We fit out and look after reception desks in hotels, banks and exhibition halls. Our clients want a robot that greets visitors, answers questions and leads people to a room, so that staff can stay at the desk. We need an indoor reception robot with a touch screen for its head and two arms that gesture. It must see, hear and speak to the person in front of it. It also carries a stack of A5 leaflets, up to 1 kg, out of sight.

It works among children and elderly people on hard floors, and is wiped down daily. A touch at its foot in front or behind must stop it, and it must not drive down a stair. Our technicians service it on site and need to reach battery and electronics without taking off the arms or the head. It is a middle-priced product: looks matter, but clients compare offers.

| Need | Target or limit |
|---|---|
| Volume | 200 a year |
| Floor space, arms hanging | 600 x 600 mm at most |
| Height; mass | 1,700 mm; 50 kg at most |
| Picture | 300 mm wide or more, middle 1,200 to 1,550 mm up |
| Screen movement | 40° to each side; 10° down, 25° up, or more |
| Arms | rise 80° forward or more, with 0.2 kg hung on a hand |
| Speed on the level | 1 m/s or more |
| Building | sills of 10 mm, ramps of 1:12 |
| Push of 30 N at the screen's middle, level floor | must not fall |
| Emergency stop | stands within 1 s |
| Running time | 8 h at a mean draw of 50 W |
| Our charging dock | 29 V, two sprung pins 92 mm apart, 131 mm above the floor, infrared beacon |

# The design

## What the foyer asks of a tall robot

The screen has to sit near 1,370 mm on a body that passes between people. I plan for 44 kg (432 N) with the centre of mass about 395 mm up; both are estimates. Three cases rule the base: pushing castors over a 10 mm sill from rest, the kinks of a 1:12 ramp, and a 30 N push at the screen.

## Tyres that stay on the floor

Two driven wheels in the middle let it turn on the spot; four castors carry the rest.

| Wheel mounting | Result |
|---|---|
| Fixed wheels | At a ramp's foot, castors that trail outward, 161 mm either side, leave the tyre 0.083 x 161 / 2 = 6.7 mm in the air |
| Sprung trailing arm, 100 mm long | Braking with 35 N a wheel shifts the tyre's load by 35 x 85 / 100 = 30 N, a quarter of it |
| Carrier on two upright shafts | Neither thrust nor braking changes the load; chosen |

The carrier rises 7 mm and drops 8. Its spring (2.5 mm wire, 20 mm outside, 7.4 N/mm) is fitted 11 mm short and gives 82 N. With 40 N of wheel and carrier, each tyre bears 122 N, the pair 244 N. At a friction of 0.7 that is 171 N of traction.

The castors keep 432 - 244 = 188 N, of which the front pair has about 58%. A 50 mm wheel at a 10 mm edge needs 20/15 of its load: 188 x 0.58 x 1.33 = 145 N. Softer springs would lose this margin; stiffer ones would take load from the castors, which keep the robot upright.

## Leaning, but not falling

With the castors trailing inward, two of them lift at 188 N x 115 mm = 22 N·m, or 16 N at the screen. Castors 35 mm further out, on a 570 mm base, would raise this by about a third, but a ramp's crest would then ask 0.083 x 196 / 2 = 8.1 mm of carriers that rise 7. So the castors stay, and six acetal skids under the rim, 12 mm above the floor, catch a harder push. Under a 500 mm base and 42 kg, the worst lean would be 11.5°, where the weight has a lever of 137 mm: 412 x 0.137 = 56 N·m, or about 40 N straight back at the screen, 1.40 m up in that pose. That is too little among children and elderly people, who may lean on the screen. I drew 550 mm, which puts rim and skids 25 mm further out, about what a ramp's foot allows. The robot lands on them at 8.1° at worst with a lever of 188 mm, and it takes 432 x 0.188 / 1.40 = 58 N straight back to go on over; slanting pushes and a leaning visitor are to be tested. The upright glass stands 175 mm behind the base's front edge, a longer reach that I accept for this.

The price is gentle driving: 1 m/s² already takes 44 x 0.395 = 17 N·m.

## A base that feels a touch

A strip across the front would miss a foot behind the robot and leave fixed edges above it. So ring and both covers slide as one shell, 12 mm each way on the skids' necks. A spring centres them with 16 N, and after 1.5 mm a vane breaks a light beam. Near people the robot keeps to 0.15 m/s and stops at 1.5 m/s² in 7.5 mm of the 10.5 mm left. The other 3 mm leave the signal 20 ms, to be measured; if it takes longer, that speed must drop. Eight drop sensors near the rim look for stairs: from 0.3 m/s they stop it in 40 mm. At 1 m/s it needs 0.5 m with its usual 1 m/s², so there the depth camera watches the floor from 0.6 m ahead.

## A column inside, skins outside

Load-bearing shells would save parts, but opening them for service would free the shoulders. Two 20 x 40 mm uprights therefore carry nearly everything above the base; two posts help under the lower deck's front. Three folded decks, a board plate and the shoulder beam screw into their slots; the skins only hang on them. The leaflets stand on the middle deck behind a hatch, in a bay 187 mm wide. The hatch's two stay cords hang 172 mm apart and are knotted outside the bay's side walls; tied to the screws in the uprights, they would hang 140 to 150 mm apart, right beside a stack that is 148 mm wide.

## Arms that give way and a head that nods

| Axis | Needed | Given |
|---|---|---|
| Wheels | sill: 145 N x 0.085 m / 2 = 6.2 N·m for a moment | hub motors, 5 N·m rated, 12 peak |
| Wheel brakes | 1:12 ramp: 36 N x 0.085 m / 2 = 1.5 N·m | 3 N·m, closed without power |
| Shoulders | arm 0.9 kg at 0.24 m plus 0.2 kg at 0.48 m: 3.1 N·m | 3 N·m gearmotor and 2:1 gears, 5.5 rated; two 6001 bearings |
| Pan | 0.06 kg·m² x 5 rad/s² = 0.3 N·m | stepper 0.42 N·m x 4 by belt, 1.2 rated; two 6806 bearings |
| Tilt | head 2.5 kg, its centre about 58 mm ahead of the axis when bowed: 1.4 N·m | geared servo, 3 N·m rated |

Arm and head masses are estimates. A 30 N push at the screen puts about 30 x 0.197 / 0.0238 = 250 N on each pan bearing, against 2.9 kN.

A visitor will pull an arm. Rigid gearing would pass that to the teeth, so the large gear is gripped between friction washers: 1,080 N x 2 faces x 0.3 x 11.5 mm = 7.4 N·m, above the drive's peak of 6 and only 15 N at the fingertip. The encoder reads the shaft, so it stays true after a slip.

## What 200 a year allows

| Pieces | Material | Process and what it asks |
|---|---|---|
| Torso, skirt, base covers, ring | ABS, 3 mm | vacuum-formed, routed, painted; leaning walls, openings cut after forming |
| Head shell, hatch, V trim | ABS | injection-moulded in aluminium tools; draft, bosses in the piece |
| Arm shells, neck, bezel, small covers, ribs | PA12 | sintered; no tool, undercuts allowed |
| Chassis plate, 5 mm | S235 | laser-cut, tapped |
| Decks, brackets; shoulder beam | DC01; S355 | laser-cut, folded |
| Uprights | 6063-T6 | sawn from slot profile |
| Wheel carriers; bearing housings | 6061-T6 | milled; turned |
| Gears; shoulder shaft | C45; 42CrMo4 | hobbed; turned and milled |
| Skids | acetal, stainless sleeves | turned; the sleeve takes the screw's preload |

Moulding the torso too would need very large tools for 200 sets. The head shell is small, close to the visitor's eye and needs screw bosses, so it earns one.

## Power and the way up to the head

Motors, battery, computers, display, lidar, cameras, microphones, loudspeakers and the other sensors are bought. The 25.6 V, 20 Ah pack holds 512 Wh. The stop button cuts arms, neck and brake coils at once; the wheel driver stays live a little over a second to help the stop. Leads to the screen run up the pan shaft's 20 mm bore and through the hollow tilt axle. The arms have no wiring.

## Building it, and opening it again

Castors, uprights and wheels go on the chassis plate first. The bumper comes from below and is held by the skids. Decks and boards follow, then the shoulder and pan drives, built on the bench. Front skins, arms and head come next; battery, rear cover and rear skins last. So the rear comes off first, with arms and head in place.

## Check against the brief

| Target | Verdict |
|---|---|
| Floor space | met: 550 x 550 mm, 574 long with bumper travel |
| Height | met: about 1,510 mm at the worst tilt |
| Mass | 44 kg estimated; to be weighed |
| Picture | met: 344 mm wide, middle at 1,359 to 1,389 mm |
| Screen movement | met: 45° to each side, 15° down, 30° up |
| Arms | met by calculation: 90°, 3.1 of 5.5 N·m |
| Speed | met: 810°/s on 170 mm wheels = 1.2 m/s |
| Sill | 145 of 171 N; to be tested on real floors |
| Ramp | tight: 6.7 of 7 mm of travel, and 432 x 0.083 x 0.395 = 14 of the 22 N·m at which castors lift; to be tested. Whether 0.3 mm covers tolerances and worn castors must be worked out before release; if not, the guide shafts must be longer |
| 30 N push | leans, goes over at about 58 N straight back; to be tested, also with the head turned |
| Emergency stop | brakes give 71 N, so 0.7 s from full speed plus switching time; to be tested |
| Running time | met with a new pack: 512 / 50 = 10 h; 8 h take 400 Wh, so down to 78% of its capacity |
| Touch, stairs | to be tested |
| See, hear, speak | cameras, microphones and loudspeakers in place; speech in a noisy hall to be tested |
| Daily wiping | not shown: paint against the buyer's cleaner, and drips at grilles and air slots, to be tested |
| Leaflets | A5 fits between the stay cords with (172 - 1.5 - 148) / 2 = 11 mm to spare on each side; to be tested |
| Dock | contacts and receiver in place; docking to be tested |
| Rear access | met for battery, power board and wheel driver; the computer and two controllers lie ahead of the column and are reached past it, to be tested |
| Volume | suited to 200 a year |
| Price | not costed; to be worked out before release |

Weak spots that stay open: castors lift at a light push, and a brake stop at full speed makes the robot nod. Unless the buyer agrees to that, the castors must stand further out, on carriers with more travel. The bumper doesn't sense a touch from the side; if the buyer needs that, the flanks need contact strips. Without power, the arms may sink slowly; the shoulders need brakes or balance springs, unless the buyer can do without. No answer is in yet. A fully bowed head comes close enough to the shoulders to pinch a finger, so a touch strip under the screen stops it. Without power the head may sink too, and the strip can't hold it: that I don't accept, and here the design misses what it needs. A spring must balance the head's weight before the first robot is delivered, and the model doesn't have it. Still to be worked out are its torque over the 45° of tilt, against up to 1.4 N·m, and its room in the neck beside yoke, servo and leads. That the head then stays up is to be tested.

design.py (build123d, millimetres) builds the pieces and their assembly, and ends with product, the parts list, where each made piece names the folder of its shop programs. Its other words: bodies: what moves as one, the first standing still; joins: how the copies of a body hold; joints: a tree, each at 0 in the pose drawn; stops: copies that meet at the end of a range; couples: gears, screws, belts and cables; rolls: how it runs on the floor; springs: their two ends; cables: drawn only; order: each copy with the way it comes from, and how far; show: about six seconds of the product at work; along: threaded on before the wire is fixed; yearly: how many are made in a year; spec: the ratings, loads, sizes and flows of such a product; drives: what moves each axis; tools: tool points with their payload. Part 1 of 5:

FILE: design.py
"""Reception robot: touchscreen head on a pan and tilt neck, two swinging arms, two hub motors. It faces -y."""

import functools
import math

from build123d import *


# ---------------------------------------------------------------- axes
WHEEL_D, TRACK = 170, 350  # 6.5-inch hub motors
AXLE_Z = WHEEL_D / 2
SHOULDER_Z = 1160
SHOULDER_BACK, SHOULDER_FORWARD = 20, 90
UPPER_ARM_L, ELBOW_BEND = 141, 32  # the elbow is rigid
PAN_RANGE = 45
TILT_Y, TILT_Z = -52, 1304  # close behind the screen, so that the bowed head clears chest and shoulders at any pan
TILT_POSE, TILT_DOWN, TILT_UP = 23, 15, 30
OVERRUN, TILT_OVERRUN = 5, 2  # the hard stops lie so many degrees beyond the controller's limits

# ---------------------------------------------------------------- trunk
WALL = 3  # formed shells
SEAM = 0.4  # each shell stands back so far from a seam
BOND = 0.15  # glue line
PAINT_T = 0.05  # under the screw heads on the bumper's floor
LAP_T, LAP_BONDED, LAP_FREE, LAP_PLAY = 2.5, 16, 12, 0.25  # strips behind the side seams
DRAFT, PAST = 3.5, 15  # lean of the shells at the side seam, and how far their forming tools run past it
# Rows that the skin flows along: half width, height at the side, half depth, height at the front, fullness. The back repeats the front
TRUNK = [
    (235, 140, 234, 140, 2.1), (226, 205, 225, 205, 2.1), (214, 305, 208, 305, 2.1), (199, 410, 190, 410, 2.15),
    (184, 510, 174, 510, 2.2), (169, 605, 159, 605, 2.25), (156, 695, 146, 695, 2.3), (148, 775, 136, 775, 2.35),
    (143, 845, 126, 845, 2.4), (135, 905, 116, 905, 2.4), (127, 960, 108, 960, 2.4), (132, 1010, 111, 1010, 2.5),
    (142, 1055, 117, 1055, 2.6), (146, 1095, 119, 1095, 2.7), (144, 1130, 118, 1128, 2.75), (141, 1160, 114, 1154, 2.8),
    (138, 1185, 107, 1175, 2.8), (136, 1205, 98, 1191, 2.8), (134, 1220, 89, 1202, 2.8), (127, 1229, 81, 1210, 2.7),
    (111, 1231, 74, 1216, 2.5), (90, 1233, 68, 1221, 2.25), (72, 1235, 63, 1224, 2.05), (61, 1238, 59, 1229, 2.0),
    (59, 1246, 58, 1240, 2.0), (58, 1256, 57, 1256, 2.0)]
SLOT_Z = 182  # lower edge of the front skirt, above the lidar slot
HIP_Z = 710  # seam between skirt and torso at the sides and the back
V_SEAM = [(147, HIP_Z), (130, 615), (56, 452)]  # the same seam in front, under the trim: x, z
V_RADII = (10, 200, 80)
# Trim: degrees from the front, lower edge, upper edge
V_TRIM = [(0, 422, 481), (10, 427, 486), (20, 445, 504), (30, 482, 542), (40, 535, 594), (50, 583, 643), (60, 625, 686), (70, 658, 717), (80, 684, 740), (90, 704, 756)]
TRIM_T = 3
COLLAR_X, COLLAR_FRONT_Z, COLLAR_Z = 62, 1230, 1241
NOTCH_X, NOTCH_D, NOTCH_RUN, NOTCH_DEEP = 162, 63, 24, 10  # notch for the shaft, under each shoulder disc
BIB_LOW, BIB_TOP, BIB_R, BIB_CORNER = 1180, 1209, 120, 7  # scooped inset below the neck
SCOOP_Y, SCOOP_Z, SCOOP_LEAN, SCOOP_R = -90, 1191, 28, 100
SCOOP_FLARE, SCOOP_H = 32, 16  # its slope runs out just inside the inset's rim and leaves a land in place of a feather edge
LENS_Z, LENS_D = 1139, 30
HATCH_W, HATCH_H, HATCH_Z, HATCH_R, HATCH_GAP = 226, 236, 746, 56, 1.2
HATCH_TOP = HATCH_Z + HATCH_H / 2
HATCH_ROOT_R = 1.2  # at the feet of the speaker rings
CATCH_W, CATCH_H, CATCH_R = 22, 7, 3.2
STAY_X, STAY_Y, STAY_Z = 86, -100, 820  # where two cords hold the open hatch, clear of an A5 stack
STAY_END_Y, STAY_END_Z, STAY_HOLE_D = 5, 840, 2  # their other ends are knotted outside the bay's side walls
WINDOW_W, WINDOW_H, WINDOW_T, WINDOW_X, WINDOW_Y, WINDOW_Z, WINDOW_TURN, WINDOW_LEAN = 34, 18, 2, 54, -134.6, 741, 14, 7
SPEAKER_X, SPEAKER_Z, SPEAKER_R, GRILLE_PITCH, GRILLE_D = 28, 691, 25, 5.4, 2.5
# Sensor pod: height, half width at the skin, half width of the face, y of the face
POD = [(485, 17, 11, -181), (490, 18, 11, -184), (545, 23, 13, -190), (590, 26, 14, -195), (603, 27, 17, -187), (615, 26, 20, -172), (622, 22, 18, -160)]
POD_EYES = [(552, 11, 7), (534, 14, 14), (517, 8, 8), (508, 9, 6)]  # height, width and height of each aperture
POD_PORT_W, POD_PORT_H, POD_PORT_Z, POD_WALL, DEPTH_Z = 24, 70, 533, 1.5, 531
RANGER_Z, RANGER_D = 375, 36
INLET_Z, INLET_PITCH, INLET_W, INLET_SLOTS = 286, 5.6, 3, (17, 24, 28, 28, 28, 24, 17)  # upright slots, by their lengths
VENT_Z, VENT_L, VENT_W, VENT_PITCH, VENT_COUNT = 900, 80, 6, 12, 5  # in the back
STOP_Z, STOP_PORT_D, STOP_PANEL_Y = 1060, 34, 111
RELEASE_X, RELEASE_D, RELEASE_PORT_D, RELEASE_PANEL_Y = 45, 16, 22, 107  # beside the stop button, a sunk button opens the brakes while it is held
CAMERA_Y, CAMERA_PITCH, RANGER_Y, EYE_BACK = -104, 28, -190, 261  # seats of the sensors

# ---------------------------------------------------------------- base
CLEARANCE = 22
BASE_R, BASE_SEAM_Z, BASE_TOP_R, BASE_TOP_Z, BASE_EDGE_R = 275, 62, 260, 163, 5
BASE_SIDE_R, BASE_CORNER_R = 345, 235  # the plan is a little fuller than a circle
BUMPER_FLOOR_R, BUMPER_EDGE_R = 271, 8
# The whole shell of the base is the bumper: ring and both covers slide fore and aft as one, and stand 44 mm or more beyond the skirt
BUMPER_TRAVEL, SKIRT_GAP = 12, 2
RIM_LAP_LOW, RIM_LAP_TOP, RIM_LAP_ANGLE = 50, 68, 20  # strips in the ring, on which the covers' rims lie
ARCH_R, ARCH_HALF, ARCH_EDGE_R, ARCH_LEAN = 97, 27, 9, 10  # over each wheel, so that no finger reaches it through the lidar slot
LIGHT_W, LIGHT_H, LIGHT_Z, LIGHT_ANGLE = 32, 8, 38, 24
EYE_W, EYE_H, EYE_Z = 56, 14, 94  # window of the infrared receiver; a second one lies under the dock contacts
PORT_W, PORT_H, PORT_R, PORT_Z = 130, 36, 8, 131  # dock contacts, switch and socket at the back

# ---------------------------------------------------------------- head and neck; the head's z points out of the screen, from the tilt axis
HEAD_W, HEAD_H, HEAD_R, HEAD_Y = 376, 260, 30, 73
HEAD_FRONT, HEAD_SPLIT, HEAD_WALL = 48, 26, 2.5
PICTURE_W, PICTURE_H, PICTURE_Y = 344, 194, 70
GLASS_T, GLASS_RIM = 2, 2.5
TAPE_T, TAPE_W, TAPE_INSET = 0.8, 6, 0.5  # acrylic foam tape holds the glass, and lets the nylon bezel grow and shrink under it
GLASS_BED = HEAD_FRONT - GLASS_T - TAPE_T
FACE_CAMERA, LIGHT_SENSOR, FACE_CAMERA_SEAT = (-77, 187), (-52, 187), GLASS_BED - HEAD_WALL - BOND
# Back of the head: z, width, height, middle, corner radius
HEAD_BACK = [(HEAD_SPLIT, 374, 258, 73, 29), (17, 373, 257, 73, 30), (6, 364, 248, 72, 36), (-6, 320, 208, 62, 44), (-17, 262, 164, 46, 48), (-27, 196, 118, 28, 44)]
NECK_D, NECK_WALL, NECK_FOOT_Z, NECK_STRAIGHT_Z = 105, 2, 1219, 1256
NECK_NOSE, NECK_NOSE_WALL = 31, 4  # inside the head, from the tilt axis to the two flats that the head stops on

# ---------------------------------------------------------------- arms; sizes from the shoulder axis, x from the body's middle
ARM_WALL, ARM_FACE_X, SHOULDER_R = 1.5, 148.5, 46
# Rows: distance down the arm, x of the inner side, of the widest line and of the outer side, half depth
ARM = [
    (-46, 148, 153, 158, 3), (-45.5, 140, 153, 165, 12), (-41, 132, 153, 173, 23), (-31, 128, 154, 183, 35), (-17, 127, 156, 193, 44),
    (5, 128, 162, 203, 47), (35, 134, 171, 212, 45), (70, 149, 182, 218, 42), (105, 155, 188, 222, 39), (141, 158, 193, 228, 37),
    (180, 159, 197, 235, 38), (230, 161, 200, 239, 39), (290, 161, 203, 244, 40), (360, 163, 205, 247, 40)]
CAP_EDGE = [(162, 55), (162, 15), (163, -12), (173, -43), (188, -65), (206, -75), (230, -73)]  # x, z
CAP_T, PANEL_T = 2.5, 4
PANEL_EDGE = [(255, 40), (236, 44), (223, 58), (214, 82), (213, 110), (215, 135), (225, 164), (240, 179), (260, 184)]  # x, distance from the elbow
CUFF_AT, CUFF_L = 191, 21
WRIST_X = 205
# Hand and thumb: distance from the elbow, inner side, outer side, y of the middle, half depth
HAND = [(200, 178, 229, 0, 26), (222, 178, 230, 0, 26), (246, 181, 230, 0, 31), (270, 187, 227, 1, 35), (294, 186, 222, 2, 35), (316, 180, 214, 2, 32),
        (335, 175, 205, 2, 27), (348, 174, 197, 2, 19), (354, 177, 191, 2, 10), (355, 181, 186, 2, 3)]
THUMB = [(212, 188, 220, -2, 14), (234, 183, 223, -12, 20), (256, 180, 214, -27, 18), (276, 173, 203, -39, 15), (291, 171, 197, -45, 12), (297, 176, 191, -47, 7), (298, 181, 186, -47, 2)]
SOLID_TIP = 8  # the hollows of hand and thumb end so far before their tips
THUMB_FORK, THUMB_FORK_R = (197, -28, -271), 7  # a ball takes off the edge where the two hollows part
WRIST_AT, WRIST_GAP, WRIST_SCREW_Y = 205, 2, 16
SPINE_X, SPINE_T, SPINE_W, SPINE_EYE_R, SPINE_BORE, SPINE_PCD = 172, 8, 24, 20, 12.2, 23
UPPER_SCREWS, FORE_SCREWS = (82, 116), (40, 160)  # below the shoulder; beyond the elbow
UPPER_BOSS_D, FORE_BOSS_D = 14, 20
ACCESS_D, ACCESS_X = 40, 185.5  # opening under the cap, for the spine's screws

# ---------------------------------------------------------------- chassis
CLEAR = {3: 3.4, 4: 4.5, 5: 5.5, 6: 6.6}  # clearance holes
CHASSIS_Z, CHASSIS_T, CHASSIS_INSET = 70, 5, 8  # the plate stays so far inside the base's outline at both ends of the bumper's travel
FLOOR_Z = CHASSIS_Z + CHASSIS_T
WHEEL_W, AXLE_D, AXLE_FLAT, AXLE_END_X = 45, 16, 14, 104
BRAKE_D, BRAKE_X, BRAKE_L, BRAKE_GAP = 80, 138, 18, 0.2  # on the motor's inner side
CASTOR_X, CASTOR_Y, CASTOR_D, CASTOR_TRAIL, CASTOR_PITCH = 134, 138, 50, 23, 48  # much further out, a ramp's crest would ask more than the carriers can rise
POST_X, POST_Y, END_POST_X, END_POST_Y, POST_AF, POST_WAY = 212, 45, 72, 178, 8, 14  # the covers' posts stand on the bumper's floor, and pass the chassis in slots
# Each motor's carrier slides up and down on two upright shafts, so neither thrust nor braking changes the tyre's load
WHEEL_UP, WHEEL_DOWN = 7, 8  # the crest and the foot of a 1:12 ramp take 6.7 mm at most, the castors on a 10 mm sill 5.8 mm
CARRIER_X, CARRIER_W, CARRIER_L, CARRIER_H, CARRIER_Z = 122, 30, 110, 60, FLOOR_Z + WHEEL_DOWN
GUIDE_D, GUIDE_PITCH, GUIDE_TAP, GUIDE_L = 12, 80, 15, WHEEL_DOWN + CARRIER_H + WHEEL_UP
BUSH_D, BUSH_L, BUSH_PLAY = 21, 57, 0.03  # long linear ball bush LM12LUU, set with retaining compound
BRIDGE_Z, BRIDGE_W, BRIDGE_T, SPRING_SEAT = FLOOR_Z + GUIDE_L, 28, 4, 1.5
CAP_PITCH_X, CAP_PITCH_Y, CAP_EDGE_W, AXLE_CAP_T, CAP_TAP = 16, 28, 7, 8, 16
# The springs put over half of the robot's weight on the tyres, which then push the castors over a 10 mm sill from rest; on the lower stop they still press
SPRING_D, SPRING_WIRE, SPRING_COILS, SPRING_FREE, SPRING_L = 20, 2.5, 10, 60, 49
SPRING_Z = BRIDGE_Z + SPRING_SEAT - SPRING_L
# Six skids under the rim clear a 10 mm sill and a 1:12 ramp. A push that tips the robot beyond its wheels' lower stops lands it on them, and it takes about 58 N straight back at the screen to go on over
END_SKID_X, END_SKID_Y, SIDE_SKID_X, SKID_Z = 45, 236, 251, 12
SKID_D, SKID_LEAD, SKID_NECK_D, SKID_BORE_D, SKID_BORE_L, SKID_POST_D, SKID_POST_L, SKID_TAP = 28, 5, 12, 11, 4.5, 18, 44.5, 14
SKID_SLEEVE_D, SKID_HOLE_D, SKID_SLEEVE_BORE = 7.9, 8, 6.2  # a steel sleeve in each skid takes the screw's preload
BATTERY_W, BATTERY_L, BATTERY_H, BATTERY_Y = 122.4, 244.4, 140, 12
TRAY_T, CLAMP_W, CLAMP_LIP, CLAMP_PITCH, CLAMP_SCREW_Y, PAD_GAP = 1.5, 50, 18, 30, 137, 2.5  # a 3 mm rubber pad is squeezed into the gap
BATTERY_Z = FLOOR_Z + TRAY_T
LIDAR_Y, LIDAR_Z, LIDAR_W, LIDAR_PITCH, LIDAR_FEET = -170, 131, 56, 43, (96, 28)
DROP_SENSORS = [(s * x, end * y) for end in (-1, 1) for x, y in ((80, 208), (195, 120)) for s in (1, -1)]  # near the rim; in either direction, one is over an edge before any wheel, at any angle
LIGHT_WAY, GROMMET_D = (82, -140), 14  # the bumper's cables come up here
# The bumper's floor slides on the skids' necks. A spring in a window centres it with 16 N, and 1.5 mm either way its vane breaks a light beam
SLIDE_PLAY, SIDE_PLAY = 0.2, 1  # the end skids guide it, and the side ones only carry it
CENTRING_D, CENTRING_WIRE, CENTRING_COILS, CENTRING_FREE, CENTRING_L = 10, 1, 16, 62, 44
CAGE_Y, CAGE_W, CAGE_L, CAGE_H, CAGE_PITCH, BUMP_SWITCH_Y = -150, 18, 106, 12, 96, -66
FINGER_T, FINGER_W, VANE_T, VANE_W, VANE_GAP, VANE_TOP, FORK_WEB_Z, FORK_PEG_D, FORK_PEGS = 4, 6, 3, 30, 3, 64, 53, 11, [(0, -170), (0, -64)]

# ---------------------------------------------------------------- column
UPRIGHT_X, UPRIGHT_Y, UPRIGHT_W, UPRIGHT_DEEP, UPRIGHT_TOP, SLOT_PITCH, SLOT_LIP = 75, 45, 20, 40, 1090, 20, 1.6  # 20 x 40 profile, slot 6
COLUMN_FRONT, COLUMN_BACK, COLUMN_SIDE = UPRIGHT_Y - UPRIGHT_DEEP / 2, UPRIGHT_Y + UPRIGHT_DEEP / 2, UPRIGHT_X + UPRIGHT_W / 2
SLOTS_Y = (UPRIGHT_Y - SLOT_PITCH / 2, UPRIGHT_Y + SLOT_PITCH / 2)
SHEET = 2
GUSSET_SCREWS_Z, GUSSET_FOOT = (100, 140), [(97, 76), (97, 96)]
NUT_L, NUT_END, PEG_D, PEG_L, PEG_PROUD = 13, 5, 4, 24, 3  # spring pins in the uprights set the heights of decks, beam and rear nuts
# Decks: height of the underside, half width, y of the front lip's face
LOWER_DECK, MIDDLE_DECK, UPPER_DECK = (252, 150, -162), (594, 100, -117), (1030, 83, -82)
DECK_SCREW_UP, DECK_LIP_DOWN, LIP_SCREW_X, LIP_HALF, DECK_SLOT_L = 20, 14, 50, 65, 7
DECK_POSTS = [(76, -120), (-76, -120)]  # the lower deck's front stands on the chassis
# Braces along the front skirt's side edges: lower and upper end, end of the web, x of the screw, and the deck whose wing it is screwed to
LOWER_BRACE, UPPER_BRACE, BRACE_SCREW_UP, TORSO_LAP = (186, 400, 400, 190, LOWER_DECK), (401, 704, 670, 143, MIDDLE_DECK), 18, (716, 1090)
BAY_HALF, BAY_FRONT, BAY_LOW, BAY_TOP, BAY_T, BAY_SCREWS_Z = 95, -88, 630, 872, 1.5, (660, 840)
PLATE_HALF, PLATE_LOW, PLATE_TOP, PLATE_SCREWS_Z = 95, 290, 562, (302, 530)
RIB_T, RIB_H, RIB_WEB, WELL_D = 3, 24, 16, 10
BACK_RIBS = {"Hem": (262, 150), "Seat": (600, 120), "Hip": (722, 110), "Stop": (STOP_Z, 100)}  # height, half width
HINGE_Y, HINGE_Z, HINGE_W, HATCH_OPEN = -150, 610, 30, 35
MAGNET_Y, MAGNET_Z, SPEAKER_Y = -119, 840, -135
COMPUTER_AT, COMPUTER_PITCH = (-70, -50), (100, 116)
FAN_AT, FAN_W, FAN_T, FAN_PITCH, FAN_BORE = (108, -24), 60, 15, 50, 57
DECK_WAY, HATCH_WAY = (4, -121), (62, -75)  # cable holes in the lower and the middle deck
DECK_GROMMET, HATCH_GROMMET = (30, 24, 37, 2.2), (16, 12, 21, 2)  # hole, bore, flange and its thickness
DRIVER_Z, DRIVER_PITCH = 372, (116, 88)
STANDOFF_L, BOARD_T = 8, 1.6
CLINCH_HOLE = {3: 4.2, 4: 5.4}  # for press nuts and standoffs
# Boards: width, height, and the places of their sockets; the four holes lie BOARD_EDGE in from the edges
BOARD_EDGE, BOARD_R, BOARD_HOLE_D, LIGHT_HOLE_D = 5, 2, 3.2, 2.7
POWER_BOARD = (150, 130, {"battery": (-48, -53), "drives": (48, -53), "charge": (-68, -25), "dock": (-68, -9), "switch": (-68, 9), "stop": (-68, 26), "pack": (-68, 42), "link": (-52, 57),
                          "body": (68, -22), "head": (5, 57), "computer": (30, 57), "base": (52, 57), "left brake": (68, 1), "right brake": (68, 12), "release": (57, 15)})
BASE_BOARD = (110, 80, {"supply": (-36, 34), "link": (-22, 34), "driver": (-7, 34), "power": (8, 34), "fan": (22, 34), "rear ranger": (37, 34), "ranger": (-49, 2), "dock eye 1": (-49, -12),
                        "dock eye 2": (-49, -24), "left presence": (49, 18), "right presence": (49, 6), "bump": (49, -6), "lights": (49, -20),
                        **{f"drop {k + 1}": (-38.5 + 11 * k, -34) for k in range(len(DROP_SENSORS))}})
BODY_BOARD = (140, 90, {"supply": (46, 37), "link": (24, 37), "pan": (-42, 37), "tilt": (5, 37), "left motor": (-63, 5), "right motor": (63, 5),
                        "left encoder": (42, -37), "right encoder": (-42, -37), "home": (0, -37)})
LIGHT_BOARD = (48, 16, {"in": (8, -3.5), "out": (-8, -3.5)})
LIGHT_SCREW_X, LIGHT_BOARD_Z = 20, -11
POWER_BOARD_Z, BASE_BOARD_AT, BODY_BOARD_Y = 492, (80, -98), -28
CONTACT_X, SWITCH_X, SOCKET_X, PORT_FACE, PORT_T = 46, 16, -16, 253, 2.5
CONTACT_D, CONTACT_H, CONTACT_STUD = 24, 11, 11

# ---------------------------------------------------------------- shoulder drives; z runs outward along the shaft from the body's middle, y up
BEAM_T, BEAM_Z, BEAM_FRONT, BEAM_BACK, BEAM_LOW, BEAM_SCREWS_Z = 3, 1190, -50, 72, 1030, (1045, 1075)
BEAM_SIDE, BEAM_TOP = COLUMN_SIDE + BEAM_T, BEAM_Z + BEAM_T
MODULE, GEAR_TEETH, PINION_TEETH, BACKLASH, PINION_ANGLE = 1.5, 36, 18, 0.2, 235
GEAR_CENTRES = MODULE * (GEAR_TEETH + PINION_TEETH) / 2
GEAR_Z, GEAR_W, GEAR_WEB, GEAR_RECESS_D, GEAR_BORE = 72, 9, 3, 34, 10
PINION_Z, PINION_HUB_L, PINION_HUB_D, PINION_L, SET_SCREW_Z = 66, 7, 18, 16, 69.5
MOTOR_Z, MOTOR_PLATE_T, MOTOR_PCD, MOTOR_PILOT, MOTOR_POSTS = 61, 4, 28, 22, [(-35, 8), (35, 8), (-2, -62)]
MOTOR_PLATE = [(-44, 27), (42, 27), (42, -4), (8, -16), (8, -70), (-12, -70), (-44, -46)]
MOTOR_DOWELS, DOWEL_D, DOWEL_L = [(-35, 19), (-14, -56)], 4, 28  # from motor plate to beam: the second, beside the pinion, sets the gears' centres, and the first clocks the plate
PRESS_UNDER, SLIP_OVER = 0.02, 0.03  # reamed holes for pins and pilots
DOWEL_SEATS = (4.2, DOWEL_D + SLIP_OVER)  # in the beam, drilled and reamed; the wider one takes up the scatter of the dowels' distance, and its play moves the gears' centres 0.04 at most
ENCODER_PITCH, ENCODER_PILOT, ENCODER_T, ENCODER_GAP = 24, 16, 5, 1.5
STOP_PIN_D, STOP_PIN_L, STOP_PIN_Z, STOP_PIN_REACH, SECTOR_Z = 6, 30, 130.5, 23, 127  # across the shaft, in a sector of the housing's end
KEY_W, KEY_Z, KEY_L, KEY_DEEP = 3, 87, 8, 1.8  # DIN 6885
GEAR_TURN = (SHOULDER_FORWARD - SHOULDER_BACK) / 2  # with the arm half way, the stop pin stands in the middle of its sector
SECTOR_HALF = (SHOULDER_FORWARD + SHOULDER_BACK) / 2 + OVERRUN
SMALL_BEARING, BEARING_IN, BEARING_OUT = (12, 28, 8), 92, 126  # 6001
SEAT_UNDER, JOURNAL_UNDER = 0.01, 0.02  # outer rings are pressed into K7 bores; shafts slide into the inner rings, with retaining compound
HOUSING_D, HOUSING_PILOT_D, HOUSING_PCD, HOUSING_IN, HOUSING_OUT = 50, 32, 42, 85.5, 134
SHAFT_IN, SHAFT_D, FLANGE_D, FLANGE_Z, SHAFT_OUT, SHAFT_FLAT = 66.5, 16, 32, 164, 179, 4
FRICTION_T, KEYED_T, CLUTCH_FLANGE_T, WASHER_BORE = 1.5, 3, 2.5, 10.5
KEYED_BORE, WASHER_PLAY = 10.2, 0.15  # the keyed washer is hardened and fits closely, as its flat takes half the clutch's torque
DISC_OUT, DISC_SEAT = 147, 139
DISC_SPRING_H = 1.25  # DIN 2093, 25 x 10.2 x 1, 1.75 high when free: 1080 N, so the gear slips at 7.4 N m, above the drive's peak

# ---------------------------------------------------------------- neck drives
LARGE_BEARING = (30, 42, 7)  # 6806
PAN_HOUSING_D, PAN_PILOT_D, PAN_PCD, PAN_LOW, PAN_HIGH = 62, 45, 53, 1162, 1192.8
PAN_BORE, PAN_SEAT_D, PAN_FLANGE_D, PAN_FLANGE_Z, PAN_SPIGOT_D, YOKE_PCD, PAN_END_Z = 20, 35, 56, 1216, 26, 44, 1157.5
BELT_PITCH, BELT_W, BELT_TEETH, BIG_TEETH, SMALL_TEETH, BELT_CENTRES = 3, 9, 82, 64, 16, 58.45  # HTD 3M
PULLEY_L, PULLEY_HUB_L, PULLEY_FLANGE_T, PULLEY_GROOVE, BELT_BACK, BELT_LAND = 19.7, 7, 1.2, 1.28, 0.8, 0.38
BELT_TOOTH = [(0.35, 1.14), (0.65, 0.94), (0.87, 0.55), (1.05, 0)]  # half a tooth: along the belt, under the land
STEPPER_W, STEPPER_L, STEPPER_PITCH, STEPPER_PILOT = 42.3, 40, 31, 22  # NEMA 17
STEPPER_TURN, STEPPER_SLIDE = 20, 2  # turned so that no screw lies under the belt; it slides so far each way
YOKE_Z, YOKE_T, YOKE_HALF, YOKE_LEAN, FLAG_R, FLAG_W, HOME_PITCH = 1222, 3, 33, 35, 39.5, 12, 20
STOP_POST_D, STOP_POST_L, STOP_POST_TAP = 10, 26, 12
PAN_STOP_ANGLE = PAN_RANGE + OVERRUN + math.degrees(math.asin((FLAG_W + STOP_POST_D) / 2 / FLAG_R))
SERVO_HOLES, NECK_SCREWS = [(x, y) for x in (-13.5, 13.5) for y in (13.5, -27)], [(-3, 22), (13, 28)]  # from the tilt axis, along the yoke
HUB_D, HUB_PCD, HUB_BORE, STUB_BORE, HORN_D, HORN_X, CHEEK_X, NECK_SEAT_X = 30, 22, 10, 14, 28, 37, 55, 37  # the head's plugs pass through the stub
TILT_BEARING = (17, 23, 4)  # F6703
HEAD_PLATE_Z, CHEEK_SCREWS, STUB_SHOULDER_X, TILT_PAD_PITCH = 34, [(69, -37.5), (69, 37.5)], 33.8, (30, 58)
PLATE_BOSSES, SHELL_BOSSES = ([(x, y) for x in (-half, half) for y in (-44, 188)] for half in (120, 155))
HEAD_SLOT_W, HEAD_SLOT_L, HEAD_WELL_D, HEAD_SEAT_T = 3.6, 4.6, 7.2, 3  # the shell's slots point at its middle: they centre it, and take up 1.6 between it and the bezel, corner to corner
TABLET_Y, TABLET_PITCH = 124, (136, 90)
MIC_PITCH, MIC_Z = 35, 36
RIM_VENT_D, RIM_VENT_X, RIM_VENT_Z = 3, (66, 140), 31  # under the screen, each side of the neck
TOUCH_L, TOUCH_Z, TOUCH_PLUG_X = 300, 38.5, 138  # a finger under the screen's lower edge stops the head


# ================================================================ flowing forms
ON_Z = (Align.CENTER, Align.CENTER, Align.MIN)
UNDER_Z = (Align.CENTER, Align.CENTER, Align.MAX)
ALONG_X, ALONG_Y = (0, 90, 0), (90, 0, 0)


def polar(radius, degrees):
    return radius * math.cos(math.radians(degrees)), radius * math.sin(math.radians(degrees))


def blend(rows, steps=2):
    """Sections on a cubic B-spline along the rows, from the first to the last."""
    rows = [[2 * a - b for a, b in zip(rows[0], rows[1])], *rows, [2 * a - b for a, b in zip(rows[-1], rows[-2])]]
    spots = [(k, i / steps) for k in range(len(rows) - 3) for i in range(steps)] + [(len(rows) - 4, 1)]
    return [[((1 - t) ** 3 * a + (3 * t**3 - 6 * t * t + 4) * b + (1 + 3 * t + 3 * t * t - 3 * t**3) * c + t**3 * d) / 6 for a, b, c, d in zip(*rows[k:k + 4])] for k, t in spots]


def full(turn, n):
    """A point of the unit superellipse: n is 2 for a circle, more for a fuller outline."""
    r = (abs(math.cos(turn)) ** n + abs(math.sin(turn)) ** n) ** (-1 / n)
    return r * math.cos(turn), r * math.sin(turn)


def sunk(grid, under, closed=False):
    """The same grid of points, so far under its surface."""
    rows, count = [], len(grid[0])
    for i, row in enumerate(grid):
        above, below = grid[min(i + 1, len(grid) - 1)], grid[max(i - 1, 0)]
        beside = [(row[(j + 1) % count], row[j - 1]) if closed else (row[min(j + 1, count - 1)], row[max(j - 1, 0)]) for j in range(count)]
        rows.append([p - (a - b).cross(c - d).normalized() * under for p, a, b, (c, d) in zip(row, above, below, beside)])
    return rows


def trunk_section(half, side_z, deep, front_z, n, count=18):
    lean, first = math.tan(math.radians(DRAFT)) * deep, -math.atan(PAST / deep)
    spots = [(1, -PAST / deep), *(full(first + (math.pi - 2 * first) * k / count, n) for k in range(1, count)), (-1, -PAST / deep)]
    return [Vector(u * (half - lean * v * (1 - abs(v))), -deep * v, side_z + (front_z - side_z) * v * abs(v)) for u, v in spots]


@functools.cache
def trunk_curves(under):
    grid = sunk([trunk_section(*row) for row in blend(TRUNK)], under)
    for row in grid:
        row[0].Y = row[-1].Y = PAST
    for row, rim in ((grid[0], TRUNK[0]), (grid[-1], TRUNK[-1])):
        for point in row:
            point.Z = rim[1]
    return [Edge.make_spline(row, parameters=list(range(len(row)))) for row in grid]


@functools.cache
def trunk(under):
    """The front half of skirt and torso as one solid, so far under the skin."""
    return Solid.make_loft([Wire([c, Edge.make_line(c @ 1, c @ 0)]) for c in trunk_curves(under)])


@functools.cache
def skin(outer, inner):
    """The layer between two depths under the trunk's skin."""
    return Solid.make_loft([Wire([a, Edge.make_line(a @ 1, b @ 1), b, Edge.make_line(b @ 0, a @ 0)]) for a, b in zip(trunk_curves(outer), trunk_curves(inner))])


def up_to_skin(outline, back, under):
    """An outline (x, z) drawn out from the plane y = -back to the depth under the skin."""
    with BuildPart() as block:
        with BuildSketch(Plane.XZ.offset(back)):
            add(outline)
        extrude(amount=BASE_R - back)
        add(trunk(under), mode=Mode.INTERSECT)
    return block.part


def rounded(w, h, r, x=0, y=0):
    """A rounded rectangle, slot or circle."""
    with BuildSketch() as outline:
        with Locations((x, y)):
            if 2 * r < min(w, h):
                RectangleRounded(w, h, r)
            elif w == h:
                Circle(w / 2)
            else:
                SlotOverall(max(w, h), min(w, h), rotation=90 * (h > w))
    return outline.sketch


def cornered(points, radii):
    """A polygon with a radius at each corner; 0 leaves it sharp."""
    with BuildSketch() as outline:
        with BuildLine():
            Polyline(*points, close=True)
        make_face()
        for point, radius in zip(points, radii):
            if radius:
                fillet(outline.vertices().sort_by_distance((*point, 0))[0], radius)
    return outline.sketch


def both_sides(points):
    """Points of the right half, and their mirror images in return."""
    return [*points, *((-x, y) for x, y in points[::-1])]


def limb(sections, under, n=2.2, count=16):
    """A closed loft through sections (place, inner x, widest x, outer x, half depth), so far under its skin."""
    spots = [full(math.pi + 2 * math.pi * k / count, n) for k in range(count)]
    grid = sunk([[(place * Pos(wide + u * (outer - wide if u > 0 else wide - inner), v * deep)).position for u, v in spots] for place, inner, wide, outer, deep in sections], under, closed=True)
    for k in (0, -1):
        plane = Plane(sections[k][0])
        heights = [plane.to_local_coords(p).Z for p in grid[k]]
        grid[k] = [p + plane.z_dir * (sum(heights) / count - h) for p, h in zip(grid[k], heights)]
    return Solid.make_loft([Wire([Edge.make_spline(row, periodic=True, parameters=list(range(count + 1)))]) for row in grid])


ELBOW = Pos(0, 0, -UPPER_ARM_L) * Rot(-ELBOW_BEND, 0, 0)  # the forearm runs down this frame's -z
ELBOW_SEAM = Plane(Pos(0, 0, -UPPER_ARM_L) * Rot(-ELBOW_BEND / 2, 0, 0))


@functools.cache
def arm(under):
    """The arm from shoulder to cuff as one solid."""
    rows = []
    for down, *sizes in ARM:
        _, y, z = (ELBOW * Pos(0, 0, UPPER_ARM_L - down)).position if down > UPPER_ARM_L else (0, 0, -down)
        rows.append((y, z, ELBOW_BEND * min(max((down - UPPER_ARM_L) / 100 + 0.5, 0), 1), *sizes))
    return limb([(Pos(0, y, z) * Rot(-bend, 0, 0), *sizes) for y, z, bend, *sizes in blend(rows)], under)


def finger(rows, under=0, short=0):
    """Hand or thumb as a solid, so far under its skin; it ends at least so far short of its tip."""
    return limb([(Pos(0, y, -down), inner, (inner + outer) / 2, outer, deep) for down, inner, outer, y, deep in blend(rows) if down <= rows[-1][0] - short], under)


BASE_CORNER = (math.sqrt(2 * (BASE_SIDE_R - BASE_CORNER_R) ** 2 - (BASE_SIDE_R - BASE_R) ** 2) - BASE_SIDE_R + BASE_R) / 2  # x and y of a corner's centre
COVER_FORM, BUMPER_FORM = (BASE_TOP_Z, BASE_TOP_R, BASE_EDGE_R), (CLEARANCE, BUMPER_FLOOR_R, BUMPER_EDGE_R)


def base_plan(grow):
    """The base from above, so much larger than at its seam."""
    with BuildSketch() as plan:
        Rectangle(3 * BASE_R, 3 * BASE_R)
        for side in PolarLocations(BASE_SIDE_R - BASE_R, 4).local_locations:
            with Locations(side):
                Circle(BASE_SIDE_R + grow, mode=Mode.INTERSECT)
        fillet(plan.vertices(), BASE_CORNER_R + grow)
    return plan.sketch


def base_slope(floor_z, floor_r, _):
    return (BASE_R - floor_r) / abs(BASE_SEAM_Z - floor_z)


@functools.cache
def tub(floor_z, floor_r, edge_r, under, past):
    """Base cover or bumper as a solid, so far under its skin and so far past the seam."""
    way, slope = math.copysign(1, BASE_SEAM_Z - floor_z), base_slope(floor_z, floor_r, edge_r)
    with BuildPart() as solid:
        with BuildSketch(Plane.XY.offset(BASE_SEAM_Z + way * past)):
            add(base_plan(slope * past - under * math.hypot(1, slope)))
        extrude(amount=-way * (abs(BASE_SEAM_Z - floor_z) + past - under))
        draft(solid.faces().filter_by(GeomType.CYLINDER), Plane((0, 0, BASE_SEAM_Z + way * past), z_dir=(0, 0, -way)), math.degrees(math.atan(slope)))
        fillet(solid.edges().group_by(Axis.Z)[0 if way > 0 else -1], edge_r - under)
    return solid.part


def wheel_arch(under):
    """About the wheel's middle, drawn out by the bumper's travel each way."""
    r, lean = ARCH_R - under, math.radians(ARCH_LEAN)
    foot = ARCH_HALF + ARCH_R * math.tan(lean) - under / math.cos(lean)
    section = Plane.XZ.offset(BUMPER_TRAVEL) * cornered(both_sides([(foot, 0), (foot - r * math.tan(lean), r)]), (0, ARCH_EDGE_R - under, ARCH_EDGE_R - under, 0))
    with BuildPart() as arch:
        revolve(section, Axis((0, -BUMPER_TRAVEL, 0), LEFT), 90)
        mirror(about=Plane.XZ)
        extrude(section, 2 * BUMPER_TRAVEL, AFT)
    return arch.part


@functools.cache
def cover_form(under, past):
    """The base cover as a solid, with an arch over each wheel."""
    with BuildPart() as form:
        add(tub(*COVER_FORM, under, past))
        with Locations(*((s * TRACK / 2, 0, AXLE_Z) for s in SIDES)):
            add(wheel_arch(under))
    return form.part


def folded(path, t):
    """Section of sheet along a path of square bends; the inner radius is one thickness."""
    ways = [(Vector(b) - Vector(a)).normalized() for a, b in zip(path, path[1:])]
    left, right = [], []
    for point, a, b in zip(path, [ways[0], *ways], [*ways, ways[-1]]):
        turn = round(a.cross(b).Z)
        aside = Vector(0, 0, 1).cross(a + b if turn else a) * t / 2
        left.append((tuple(Vector(point) + aside)[:2], abs(turn) * t * (1.5 - turn / 2)))
        right.append((tuple(Vector(point) - aside)[:2], abs(turn) * t * (1.5 + turn / 2)))
    return cornered(*zip(*right, *left[::-1]))


def turned(profile, breaks=()):
    """A solid about z from its outline (radius, z); the corners named by index get a lead-in chamfer."""
    with BuildPart() as solid:
        with BuildSketch(Plane.XZ) as section:
            Polygon(*profile, align=None)
            for k, size in breaks:
                chamfer(section.vertices().sort_by_distance((*profile[k], 0))[0], size)
        revolve(axis=Axis.Z)
    return solid.part


def grid(pitch_x, pitch_y, x=0, y=0):
    return [(x + i * pitch_x / 2, y + j * pitch_y / 2) for i in (1, -1) for j in (1, -1)]


def ring(pcd, count, start=0):
    return [polar(pcd / 2, start + 360 * k / count) for k in range(count)]


def facing(point, way):
    """A place whose z points that way."""
    return Plane(point, z_dir=way).location


def board_holes(board, x=0, y=0):
    return grid(board[0] - 2 * BOARD_EDGE, board[1] - 2 * BOARD_EDGE, x, y)


UP, DOWN, FORE, AFT, LEFT, RIGHT = (0, 0, 1), (0, 0, -1), (0, -1, 0), (0, 1, 0), (1, 0, 0), (-1, 0, 0)  # the robot's own left is +x
BEHIND = Rot(0, 0, 180)  # rear shells and ribs are built facing -y, like the front ones
SIDES = (1, -1)
SHOULDERS = [turn * Plane((0, 0, SHOULDER_Z), AFT, LEFT).location for turn in (Location(), BEHIND)]
WHEELS = [turn * Plane((TRACK / 2, 0, AXLE_Z), AFT, LEFT).location for turn in (Location(), BEHIND)]
HEAD = Pos(0, TILT_Y, TILT_Z) * Rot(90 - TILT_POSE, 0, 0)
YOKE = Plane((0, TILT_Y, TILT_Z), AFT, LEFT).location * Rot(0, 0, YOKE_LEAN)  # z along the tilt axis, y up the yoke
PINION_AT = polar(GEAR_CENTRES, PINION_ANGLE)
LIGHTS = [Pos(x, y, LIGHT_Z) * Rot(0, 0, turn) * Plane.XZ.offset(r - (BASE_R - BUMPER_FLOOR_R) * (BASE_SEAM_Z - LIGHT_Z) / (BASE_SEAM_Z - CLEARANCE)).location for x, y, turn, r in (
    (BASE_CORNER, -BASE_CORNER, LIGHT_ANGLE, BASE_CORNER_R), (0, BASE_SIDE_R - BASE_R, 0, BASE_SIDE_R), (-BASE_CORNER, -BASE_CORNER, -LIGHT_ANGLE, BASE_CORNER_R))]
CASTORS = grid(2 * CASTOR_X, 2 * CASTOR_Y)
SIDE_POSTS, END_POSTS = grid(2 * POST_X, 2 * POST_Y), grid(2 * END_POST_X, 2 * END_POST_Y)
END_SKIDS, SIDE_SKIDS = grid(2 * END_SKID_X, 2 * END_SKID_Y), [(s * SIDE_SKID_X, 0) for s in SIDES]
POSTS, SKIDS = SIDE_POSTS + END_POSTS, END_SKIDS + SIDE_SKIDS
WINDOWS = [Pos(s * WINDOW_X, WINDOW_Y, WINDOW_Z) * Rot(0, 0, s * WINDOW_TURN) * Rot(90 - WINDOW_LEAN, 0, 0) for s in SIDES]
ENDS = [Location(), BEHIND]  # front and back
(POD_LOW, *_, POD_LOW_Y), (POD_HIGH, *_, POD_HIGH_Y) = POD[1:3]
POD_LEAN = math.degrees(math.atan2(POD_LOW_Y - POD_HIGH_Y, POD_HIGH - POD_LOW))
DEPTH_CAMERA = Pos(0, POD_LOW_Y, POD_LOW) * Rot(90 + POD_LEAN, 0, 0) * Pos(0, DEPTH_Z - POD_LOW, -POD_WALL - BOND)  # right behind the pod's face, looking down with it
STEPPER_AT = Pos(0, BELT_CENTRES, BEAM_Z) * Rot(0, 0, STEPPER_TURN)


# ================================================================ formed shells
def skirt_outline(low, top, seam=True):
    """The skirt from the front; the V lies top - HIP_Z off the seam's middle."""
    edge = [(x, z + top - HIP_Z) for x, z in both_sides([(BASE_R, HIP_Z), *V_SEAM])]
    return cornered([(-BASE_R, low), (BASE_R, low), *edge], (0, 0, 0, *V_RADII, *V_RADII[::-1]))


def bib_outline(grow=0):
    with BuildSketch() as outline:
        with Locations(Pos(0, BIB_LOW + BIB_R) * Rot(0, 0, 90)):
            Circle(BIB_R + grow)
        with Locations((0, BIB_TOP + grow)):
            Rectangle(3 * BIB_R, BIB_R, align=(Align.CENTER, Align.MAX), mode=Mode.INTERSECT)
        fillet(outline.vertices(), BIB_CORNER + grow)
    return outline.sketch


def collar_outline():
    """What is trimmed off the top of the collar, which dips towards front and back."""
    with BuildSketch() as outline:
        with BuildLine():
            ThreePointArc((-COLLAR_X, COLLAR_Z), (0, COLLAR_FRONT_Z), (COLLAR_X, COLLAR_Z))
            Polyline((COLLAR_X, COLLAR_Z), (COLLAR_X, COLLAR_Z + 40), (-COLLAR_X, COLLAR_Z + 40), (-COLLAR_X, COLLAR_Z))
        make_face()
    return outline.sketch


def dots(columns, rows, pitch, x, z, within):
    """A field of holes with its corners rounded off."""
    spots = [(i - (columns - 1) / 2, j - (rows - 1) / 2) for i in range(columns) for j in range(rows)]
    return [(x + i * pitch, z + j * pitch) for i, j in spots if math.hypot(i, j) * pitch < within]


def wells(*ribs):
    return [rounded(WELL_D, WELL_D, WELL_D, s * UPRIGHT_X, BACK_RIBS[rib][0]) for rib in ribs for s in SIDES]

@functools.cache
def shell_views():
    """Each shell seen along its pull: the outline, and the openings that are routed in it."""
    with BuildSketch() as hatch:
        add(rounded(HATCH_W, HATCH_H, HATCH_R, 0, HATCH_Z))
        add(rounded(CATCH_W, 4 * CATCH_H, CATCH_R, 0, HATCH_TOP - CATCH_H))
    with BuildSketch() as torso_front:
        with Locations((0, COLLAR_Z)):
            Rectangle(2 * BASE_R, COLLAR_Z - SLOT_Z - 10, align=(Align.CENTER, Align.MAX))
        add([skirt_outline(SLOT_Z, HIP_Z + SEAM), collar_outline()], mode=Mode.SUBTRACT)
    with BuildSketch() as torso_rear:
        with Locations((0, COLLAR_Z)):
            Rectangle(2 * BASE_R, COLLAR_Z - HIP_Z - SEAM, align=(Align.CENTER, Align.MAX))
        add(collar_outline(), mode=Mode.SUBTRACT)
    with BuildSketch() as skirt_rear:
        with Locations((0, BASE_TOP_Z + SKIRT_GAP)):
            Rectangle(2 * BASE_R, HIP_Z - SEAM - BASE_TOP_Z - SKIRT_GAP, align=(Align.CENTER, Align.MIN))
    ranger = rounded(RANGER_D, RANGER_D, RANGER_D, 0, RANGER_Z)
    inlet = [rounded(INLET_W, long, INLET_W, (k - (len(INLET_SLOTS) - 1) / 2) * INLET_PITCH, INLET_Z) for k, long in enumerate(INLET_SLOTS)]
    vents = [rounded(VENT_L, VENT_W, VENT_W, 0, VENT_Z + VENT_PITCH * k) for k in range(VENT_COUNT)]
    buttons = [rounded(d, d, d, x, STOP_Z) for x, d in ((0, STOP_PORT_D), (RELEASE_X, RELEASE_PORT_D))]
    return {"torso front": (torso_front.sketch, [hatch.sketch, bib_outline(), rounded(LENS_D, LENS_D, LENS_D, 0, LENS_Z), rounded(POD_PORT_W, POD_PORT_H, 4, 0, POD_PORT_Z)]),
            "torso rear": (torso_rear.sketch, [*buttons, *vents, *wells("Hip", "Stop")]),
            "skirt front": (skirt_outline(SLOT_Z, HIP_Z - SEAM), [ranger, *inlet]),
            "skirt rear": (skirt_rear.sketch, [ranger, *wells("Hem", "Seat")])}


def shell(view, notched=False):
    outline, openings = shell_views()[view]
    with BuildPart() as half:
        with BuildSketch(Plane.XZ.offset(SEAM)):
            add(outline)
            add(openings, mode=Mode.SUBTRACT)
        extrude(amount=BASE_R)
        add(skin(0, WALL), mode=Mode.INTERSECT)
        if notched:
            with BuildSketch(Plane.XZ):
                with Locations((NOTCH_X, SHOULDER_Z), (-NOTCH_X, SHOULDER_Z)):
                    SlotCenterToCenter(NOTCH_RUN, NOTCH_D, rotation=90)
            extrude(amount=NOTCH_DEEP, mode=Mode.SUBTRACT)
    return half.part


def make_torso_front():
    return shell("torso front", notched=True)


def make_torso_rear():
    return shell("torso rear", notched=True)


def make_skirt_front():
    return shell("skirt front")


def make_skirt_rear():
    return shell("skirt rear")


def swept(w, long, r, x, y):
    """An opening that is longer by the bumper's travel each way."""
    return rounded(w, long + 2 * BUMPER_TRAVEL, r, x, y)


def cover_notches():
    return {"notch for battery and column": swept(200, 280, 14, 0, BATTERY_Y), "bay for the lidar's head": swept(LIDAR_W, 2 * LIDAR_W, LIDAR_W, 0, LIDAR_Y + LIDAR_W / 2)}


def cover_opening():
    with BuildSketch() as opening:
        add(list(cover_notches().values()))
        fillet(opening.vertices().filter_by(lambda corner: abs(corner.X) < LIDAR_W and corner.Y > LIDAR_Y), 8)
    return opening.sketch


def bumper_openings():
    """One at each side for a wheel, its castors and the outer drop sensors; others for the inner sensors and the skids"""
    eye, sweep = 16, 2 * CASTOR_TRAIL + CASTOR_D + 4
    with BuildSketch() as sides:
        add([swept(sweep, sweep, sweep, x, y) for x, y in CASTORS])
        add([swept(WHEEL_W + 12, 2 * DROP_SENSORS[-1][1] + eye, eye / 2, s * TRACK / 2, 0) for s in SIDES])
    return {"wheel and its castors": sides.faces(), "drop sensor": [swept(eye, eye, eye, x, y) for x, y in DROP_SENSORS if abs(x) < CASTOR_X],
            "skid": [swept(SKID_NECK_D + 2 * play, SKID_NECK_D, SKID_NECK_D / 2, x, y) for spots, play in ((END_SKIDS, SLIDE_PLAY), (SIDE_SKIDS, SIDE_PLAY)) for x, y in spots]}


def cover_half(way, *openings):
    """The cover parts at the sides, so that each half comes off past the column"""
    with BuildPart() as cover:
        add(cover_form(0, -SEAM))
        add(cover_form(WALL, PAST), mode=Mode.SUBTRACT)
        split(bisect_by=Plane((0, 0, 0), z_dir=way).offset(SEAM))
        with BuildSketch(Plane.XY.offset(BASE_TOP_Z)):
            add(cover_opening())
            with Locations(*POSTS):
                Circle(CLEAR[4] / 2)
        extrude(amount=-WALL, mode=Mode.SUBTRACT)
        with BuildSketch(Plane.XZ):
            add([rounded(EYE_W, EYE_H, EYE_H, 0, EYE_Z), *openings])
        extrude(amount=BASE_R, dir=way, mode=Mode.SUBTRACT)
    return cover.part


def make_base_cover_front():
    return cover_half(FORE)


def make_base_cover_rear():
    return cover_half(AFT, rounded(PORT_W, PORT_H, PORT_R, 0, PORT_Z))


def make_bumper():
    with BuildPart() as bumper:
        add(tub(*BUMPER_FORM, 0, -SEAM))
        add(tub(*BUMPER_FORM, WALL, PAST), mode=Mode.SUBTRACT)
        with BuildSketch(Plane.XY.offset(CLEARANCE)):
            add([opening for openings in bumper_openings().values() for opening in openings])
            with Locations(*FORK_PEGS):
                Circle(FORK_PEG_D / 2)
            with Locations(*POSTS):
                Circle(CLEAR[4] / 2)
        extrude(amount=BUMPER_EDGE_R, mode=Mode.SUBTRACT)
        with BuildSketch(*LIGHTS):
            SlotOverall(LIGHT_W, LIGHT_H)
        extrude(amount=2 * WALL, both=True, mode=Mode.SUBTRACT)
    return bumper.part


# ================================================================ what is bonded to the shells
def make_rim_lap():
    """Built about the centre of a side's arc; it passes a blow on a cover to the ring."""
    r, under, over = BASE_SIDE_R - WALL, (BASE_SEAM_Z - RIM_LAP_LOW) * base_slope(*BUMPER_FORM), (RIM_LAP_TOP - BASE_SEAM_Z) * base_slope(*COVER_FORM)
    outside = [(r - BOND - under, RIM_LAP_LOW), (r - BOND, BASE_SEAM_Z), (r - LAP_PLAY - over, RIM_LAP_TOP)]
    with BuildPart() as strip:
        with BuildSketch(Plane.XZ.rotated((0, 0, -RIM_LAP_ANGLE / 2))):
            Polygon(*outside, *((x - LAP_T, z) for x, z in outside[::-1]), align=None)
        revolve(axis=Axis.Z, revolution_arc=RIM_LAP_ANGLE)
    return strip.part


def under_trim(edge):
    """All that lies under the trim's lower (0) or upper (1) edge."""
    with BuildPart() as below:
        for turn, *edges in [*((-a, *b) for a, *b in V_TRIM[:0:-1]), *V_TRIM]:
            with BuildSketch(Plane.XZ.rotated((0, 0, turn - 90))):
                with Locations((170, edges[edge])):
                    Rectangle(120 - 4 * edge, edges[edge] - 360 - 10 * edge, align=(Align.CENTER, Align.MAX))
        loft()
    return below.part


def make_v_trim():
    with BuildPart() as trim:
        add(skin(-TRIM_T, -BOND))
        add(under_trim(1), mode=Mode.INTERSECT)
        add(under_trim(0), mode=Mode.SUBTRACT)
    return trim.part


def make_collar_inset():
    scoop = Plane((0, SCOOP_Y, SCOOP_Z), LEFT, (0, *polar(1, 180 - SCOOP_LEAN)))
    with BuildPart() as inset:
        add(up_to_skin(bib_outline(-0.6), 60, 0))
        add(up_to_skin(bib_outline(4), 60, WALL + BOND))
        split(bisect_by=scoop.offset(-9))
        with Locations(scoop.location * Pos(0, SCOOP_R) * Rot(0, 0, 90)):
            Cone(SCOOP_R, SCOOP_R + SCOOP_FLARE, SCOOP_H, align=ON_Z, mode=Mode.SUBTRACT)
    return inset.part


def make_lens_ring():
    with BuildPart() as lens_ring:
        add(up_to_skin(rounded(LENS_D - 0.6, LENS_D - 0.6, LENS_D, 0, LENS_Z), -CAMERA_Y, -0.8))
        add(up_to_skin(rounded(42, 42, 42, 0, LENS_Z), -CAMERA_Y, WALL + BOND))
        with Locations(facing((0, CAMERA_Y, LENS_Z), FORE)):
            Cylinder(7.2, 20, align=ON_Z, mode=Mode.SUBTRACT)
            with Locations((0, 0, 10)):
                Cone(7.2, 13, 4.5, align=ON_Z, mode=Mode.SUBTRACT)
        with Locations(*(facing((s * CAMERA_PITCH / 2, CAMERA_Y, LENS_Z), FORE) for s in SIDES)):
            Cylinder(0.85, 6, align=ON_Z, mode=Mode.SUBTRACT)
    return lens_ring.part


def make_ranger_bezel():
    with BuildPart() as bezel:
        add(up_to_skin(rounded(RANGER_D - 0.6, RANGER_D - 0.6, RANGER_D, 0, RANGER_Z), -RANGER_Y - 10, 0))
        add(up_to_skin(rounded(46, 46, 46, 0, RANGER_Z), -RANGER_Y - 10, WALL + BOND))
        with Locations(facing((0, RANGER_Y, RANGER_Z), FORE)):
            Cylinder(15.1, 40, mode=Mode.SUBTRACT)
    return bezel.part


def make_sensor_pod():
    with BuildPart() as pod:
        for rows in (POD[:4], POD[3:]):  # the face, then the brow
            for z, root, face, y in rows:
                with BuildSketch(Plane.XY.offset(z)):
                    add(cornered([(root + 2, -145), (-root - 2, -145), (-face - 2, y), (face + 2, y)], (0, 0, 5, 5)))
            loft(ruled=rows[0] == POD[0])
        add(trunk(-BOND), mode=Mode.SUBTRACT)
        with BuildSketch(Plane(DEPTH_CAMERA).offset(BOND)):
            add(rounded(20.3, 64.3, 3))
        extrude(amount=-40, mode=Mode.SUBTRACT)
        with BuildSketch(Plane.XZ):
            add([rounded(w, h, h, 0, z) for z, w, h in POD_EYES])
        extrude(amount=BASE_R, mode=Mode.SUBTRACT)
    return pod.part


def rib(z, half, high=RIB_H):
    """A bow that is bonded across the inside of a shell, in a jig that takes the shell by its trimmed edges."""
    with BuildPart() as bow:
        for height, deep in ((high, RIB_T), (RIB_T, RIB_WEB)):
            with BuildPart():
                with Locations((0, -150, z)):
                    Box(2 * half, 200, height)
                with Locations((0, deep, 0)):
                    add(trunk(WALL + BOND), mode=Mode.SUBTRACT)
    return bow.part


def front_rib(deck, half, hinged=False):
    z, lip = deck[0] - DECK_LIP_DOWN, deck[2]
    bosses = [facing((s * LIP_SCREW_X, lip, z), FORE) for s in SIDES]
    with BuildPart() as bow:
        add(rib(z, half))
        with Locations(*bosses):
            Cylinder(6.5, 80, align=ON_Z)
        if hinged:
            along, back = Vector(polar(1, HATCH_OPEN - 90)), Vector(polar(4, HATCH_OPEN))
            (y0, z0, _), (y1, z1, _) = back + along * 7, back + along * 14
            with BuildSketch(Plane.YZ):
                with Locations((HINGE_Y, HINGE_Z)):
                    Polygon((y1, z1), (y1, z - HINGE_Z), (17, z - HINGE_Z), (17, z0), (y0, z0), align=None)  # the hatch's heel stops on this bar
            extrude(amount=HINGE_W / 2 + 1, both=True)
            with Locations(*((s * (HINGE_W / 2 + 4.9), HINGE_Y - 3, z) for s in SIDES)):
                Box(9, 40, HINGE_Z - z + 7, align=ON_Z)
            with Locations((0, HINGE_Y, HINGE_Z)):
                Cylinder(2.05, 3 * HINGE_W, rotation=ALONG_X, mode=Mode.SUBTRACT)
        add(trunk(WALL + BOND), mode=Mode.INTERSECT)
        with Locations(*bosses):
            Cylinder(2.5, 9, align=ON_Z, mode=Mode.SUBTRACT)
    return bow.part


def make_skirt_rib():
    return front_rib(LOWER_DECK, 150)


def make_belly_rib():
    return front_rib(MIDDLE_DECK, 100, hinged=True)


def make_chest_rib():
    return front_rib(UPPER_DECK, 105)


def back_rib(name, high=RIB_H):
    z, half = BACK_RIBS[name]
    bosses = [facing((s * UPRIGHT_X, -COLUMN_BACK, z), FORE) for s in SIDES]
    with BuildPart() as bow:
        add(rib(z, half, high))
        with Locations(*bosses):
            Cylinder(WELL_D / 2 + 2.5, 160, align=ON_Z)
        if name == "Stop":
            for x, y, barrel, well, boss, room in ((0, STOP_PANEL_Y, 22, STOP_PORT_D - 2, 44, 36), (RELEASE_X, RELEASE_PANEL_Y, RELEASE_D, RELEASE_PORT_D, 28, 28)):
                with Locations(facing((x, RIB_T - y, z), FORE)):
                    Cylinder(boss / 2, 20, align=ON_Z)
                    Cylinder(room / 2, 20, align=UNDER_Z, mode=Mode.SUBTRACT)
                    Cylinder((barrel + 0.3) / 2, 20, mode=Mode.SUBTRACT)  # 22 mm and 16 mm panel holes
                    with Locations((0, 0, RIB_T)):
                        Cylinder(well / 2, 20, align=ON_Z, mode=Mode.SUBTRACT)
        add(trunk(WALL + BOND), mode=Mode.INTERSECT)
        with BuildSketch(Plane.XZ.offset(COLUMN_BACK)):  # round in each shell's upper rib, slotted in its lower one
            add([rounded(CLEAR[4], CLEAR[4] + 2 * (name in ("Hem", "Hip")), CLEAR[4], s * UPRIGHT_X, z) for s in SIDES])
        extrude(amount=RIB_T, mode=Mode.SUBTRACT)
        with Locations(*bosses):
            with Locations((0, 0, RIB_T)):
                Cylinder(WELL_D / 2, 160, align=ON_Z, mode=Mode.SUBTRACT)
    return bow.part


def make_hem_rib():
    return back_rib("Hem")


def make_seat_rib():
    return back_rib("Seat")


def make_hip_rib():
    return back_rib("Hip", 44)  # it laps under the skirt


def make_stop_rib():
    return back_rib("Stop", 50)


def along_seam(low, high, front, back, deep):
    """What lies so deep under the left side of the front shells, between two heights and two values of y."""
    with BuildPart() as strip:
        with Locations((60, front, low)):
            Box(BASE_R, back - front, high - low, align=Align.MIN)
        add(trunk(WALL + BOND), mode=Mode.INTERSECT)
        with Locations((-deep, 0, 0)):
            add(trunk(WALL + BOND), mode=Mode.SUBTRACT)
    return strip.part


def lap(low, high):
    """Bonded to a front shell, it closes the side seam and carries the rear shell's edge."""
    with BuildPart() as strip:
        with Locations((-LAP_PLAY, 0, 0)):
            add(along_seam(low, high, -LAP_FREE, 0, LAP_T - LAP_PLAY))
        mirror(about=Plane.XZ, mode=Mode.REPLACE)
        add(along_seam(low, high, -LAP_BONDED, 0, LAP_T + LAP_PLAY))
    return strip.part


def brace_seat(low, high, web_top, x, deck, s=1):
    return facing((s * x, COLUMN_FRONT - SHEET, deck[0] + BRACE_SCREW_UP), AFT)


@functools.cache
def brace(low, high, web_top, x, deck):
    """A lap with a web along it, and a boss that is screwed to a deck's wing."""
    seat = brace_seat(low, high, web_top, x, deck)
    with BuildPart() as ear:
        with Locations((x, -30, seat.position.Z)):
            Box(60, 29, 4, align=(Align.MIN, Align.MIN, Align.CENTER))
        add(trunk(WALL + 1), mode=Mode.INTERSECT)
    with BuildPart() as strip:
        add([lap(low, high), along_seam(low + 2, web_top - 2, -8, -5, 11).moved(Pos(-1, 0, 0)), ear.part])
        with Locations(seat):
            Cylinder(6.5, COLUMN_FRONT - SHEET + 32, align=UNDER_Z)
            Cylinder(2.5, 9, align=UNDER_Z, mode=Mode.SUBTRACT)
    return strip.part


def make_lower_brace_left():
    return brace(*LOWER_BRACE)


def make_upper_brace_left():
    return brace(*UPPER_BRACE)


@functools.cache
def make_torso_lap_left():
    return lap(*TORSO_LAP)


def make_lower_brace_right():
    return mirrored(make_lower_brace_left())


def make_upper_brace_right():
    return mirrored(make_upper_brace_left())


def make_torso_lap_right():
    return mirrored(make_torso_lap_left())


def drafted(outline, y, deep, angle=1):
    """An outline (x, z) at y, drawn forward by deep; it narrows on its way if the angle is positive."""
    with BuildPart() as prism:
        with BuildSketch(Plane.XZ.offset(-y)):
            add(outline)
        extrude(amount=deep, taper=angle)
    return prism.part
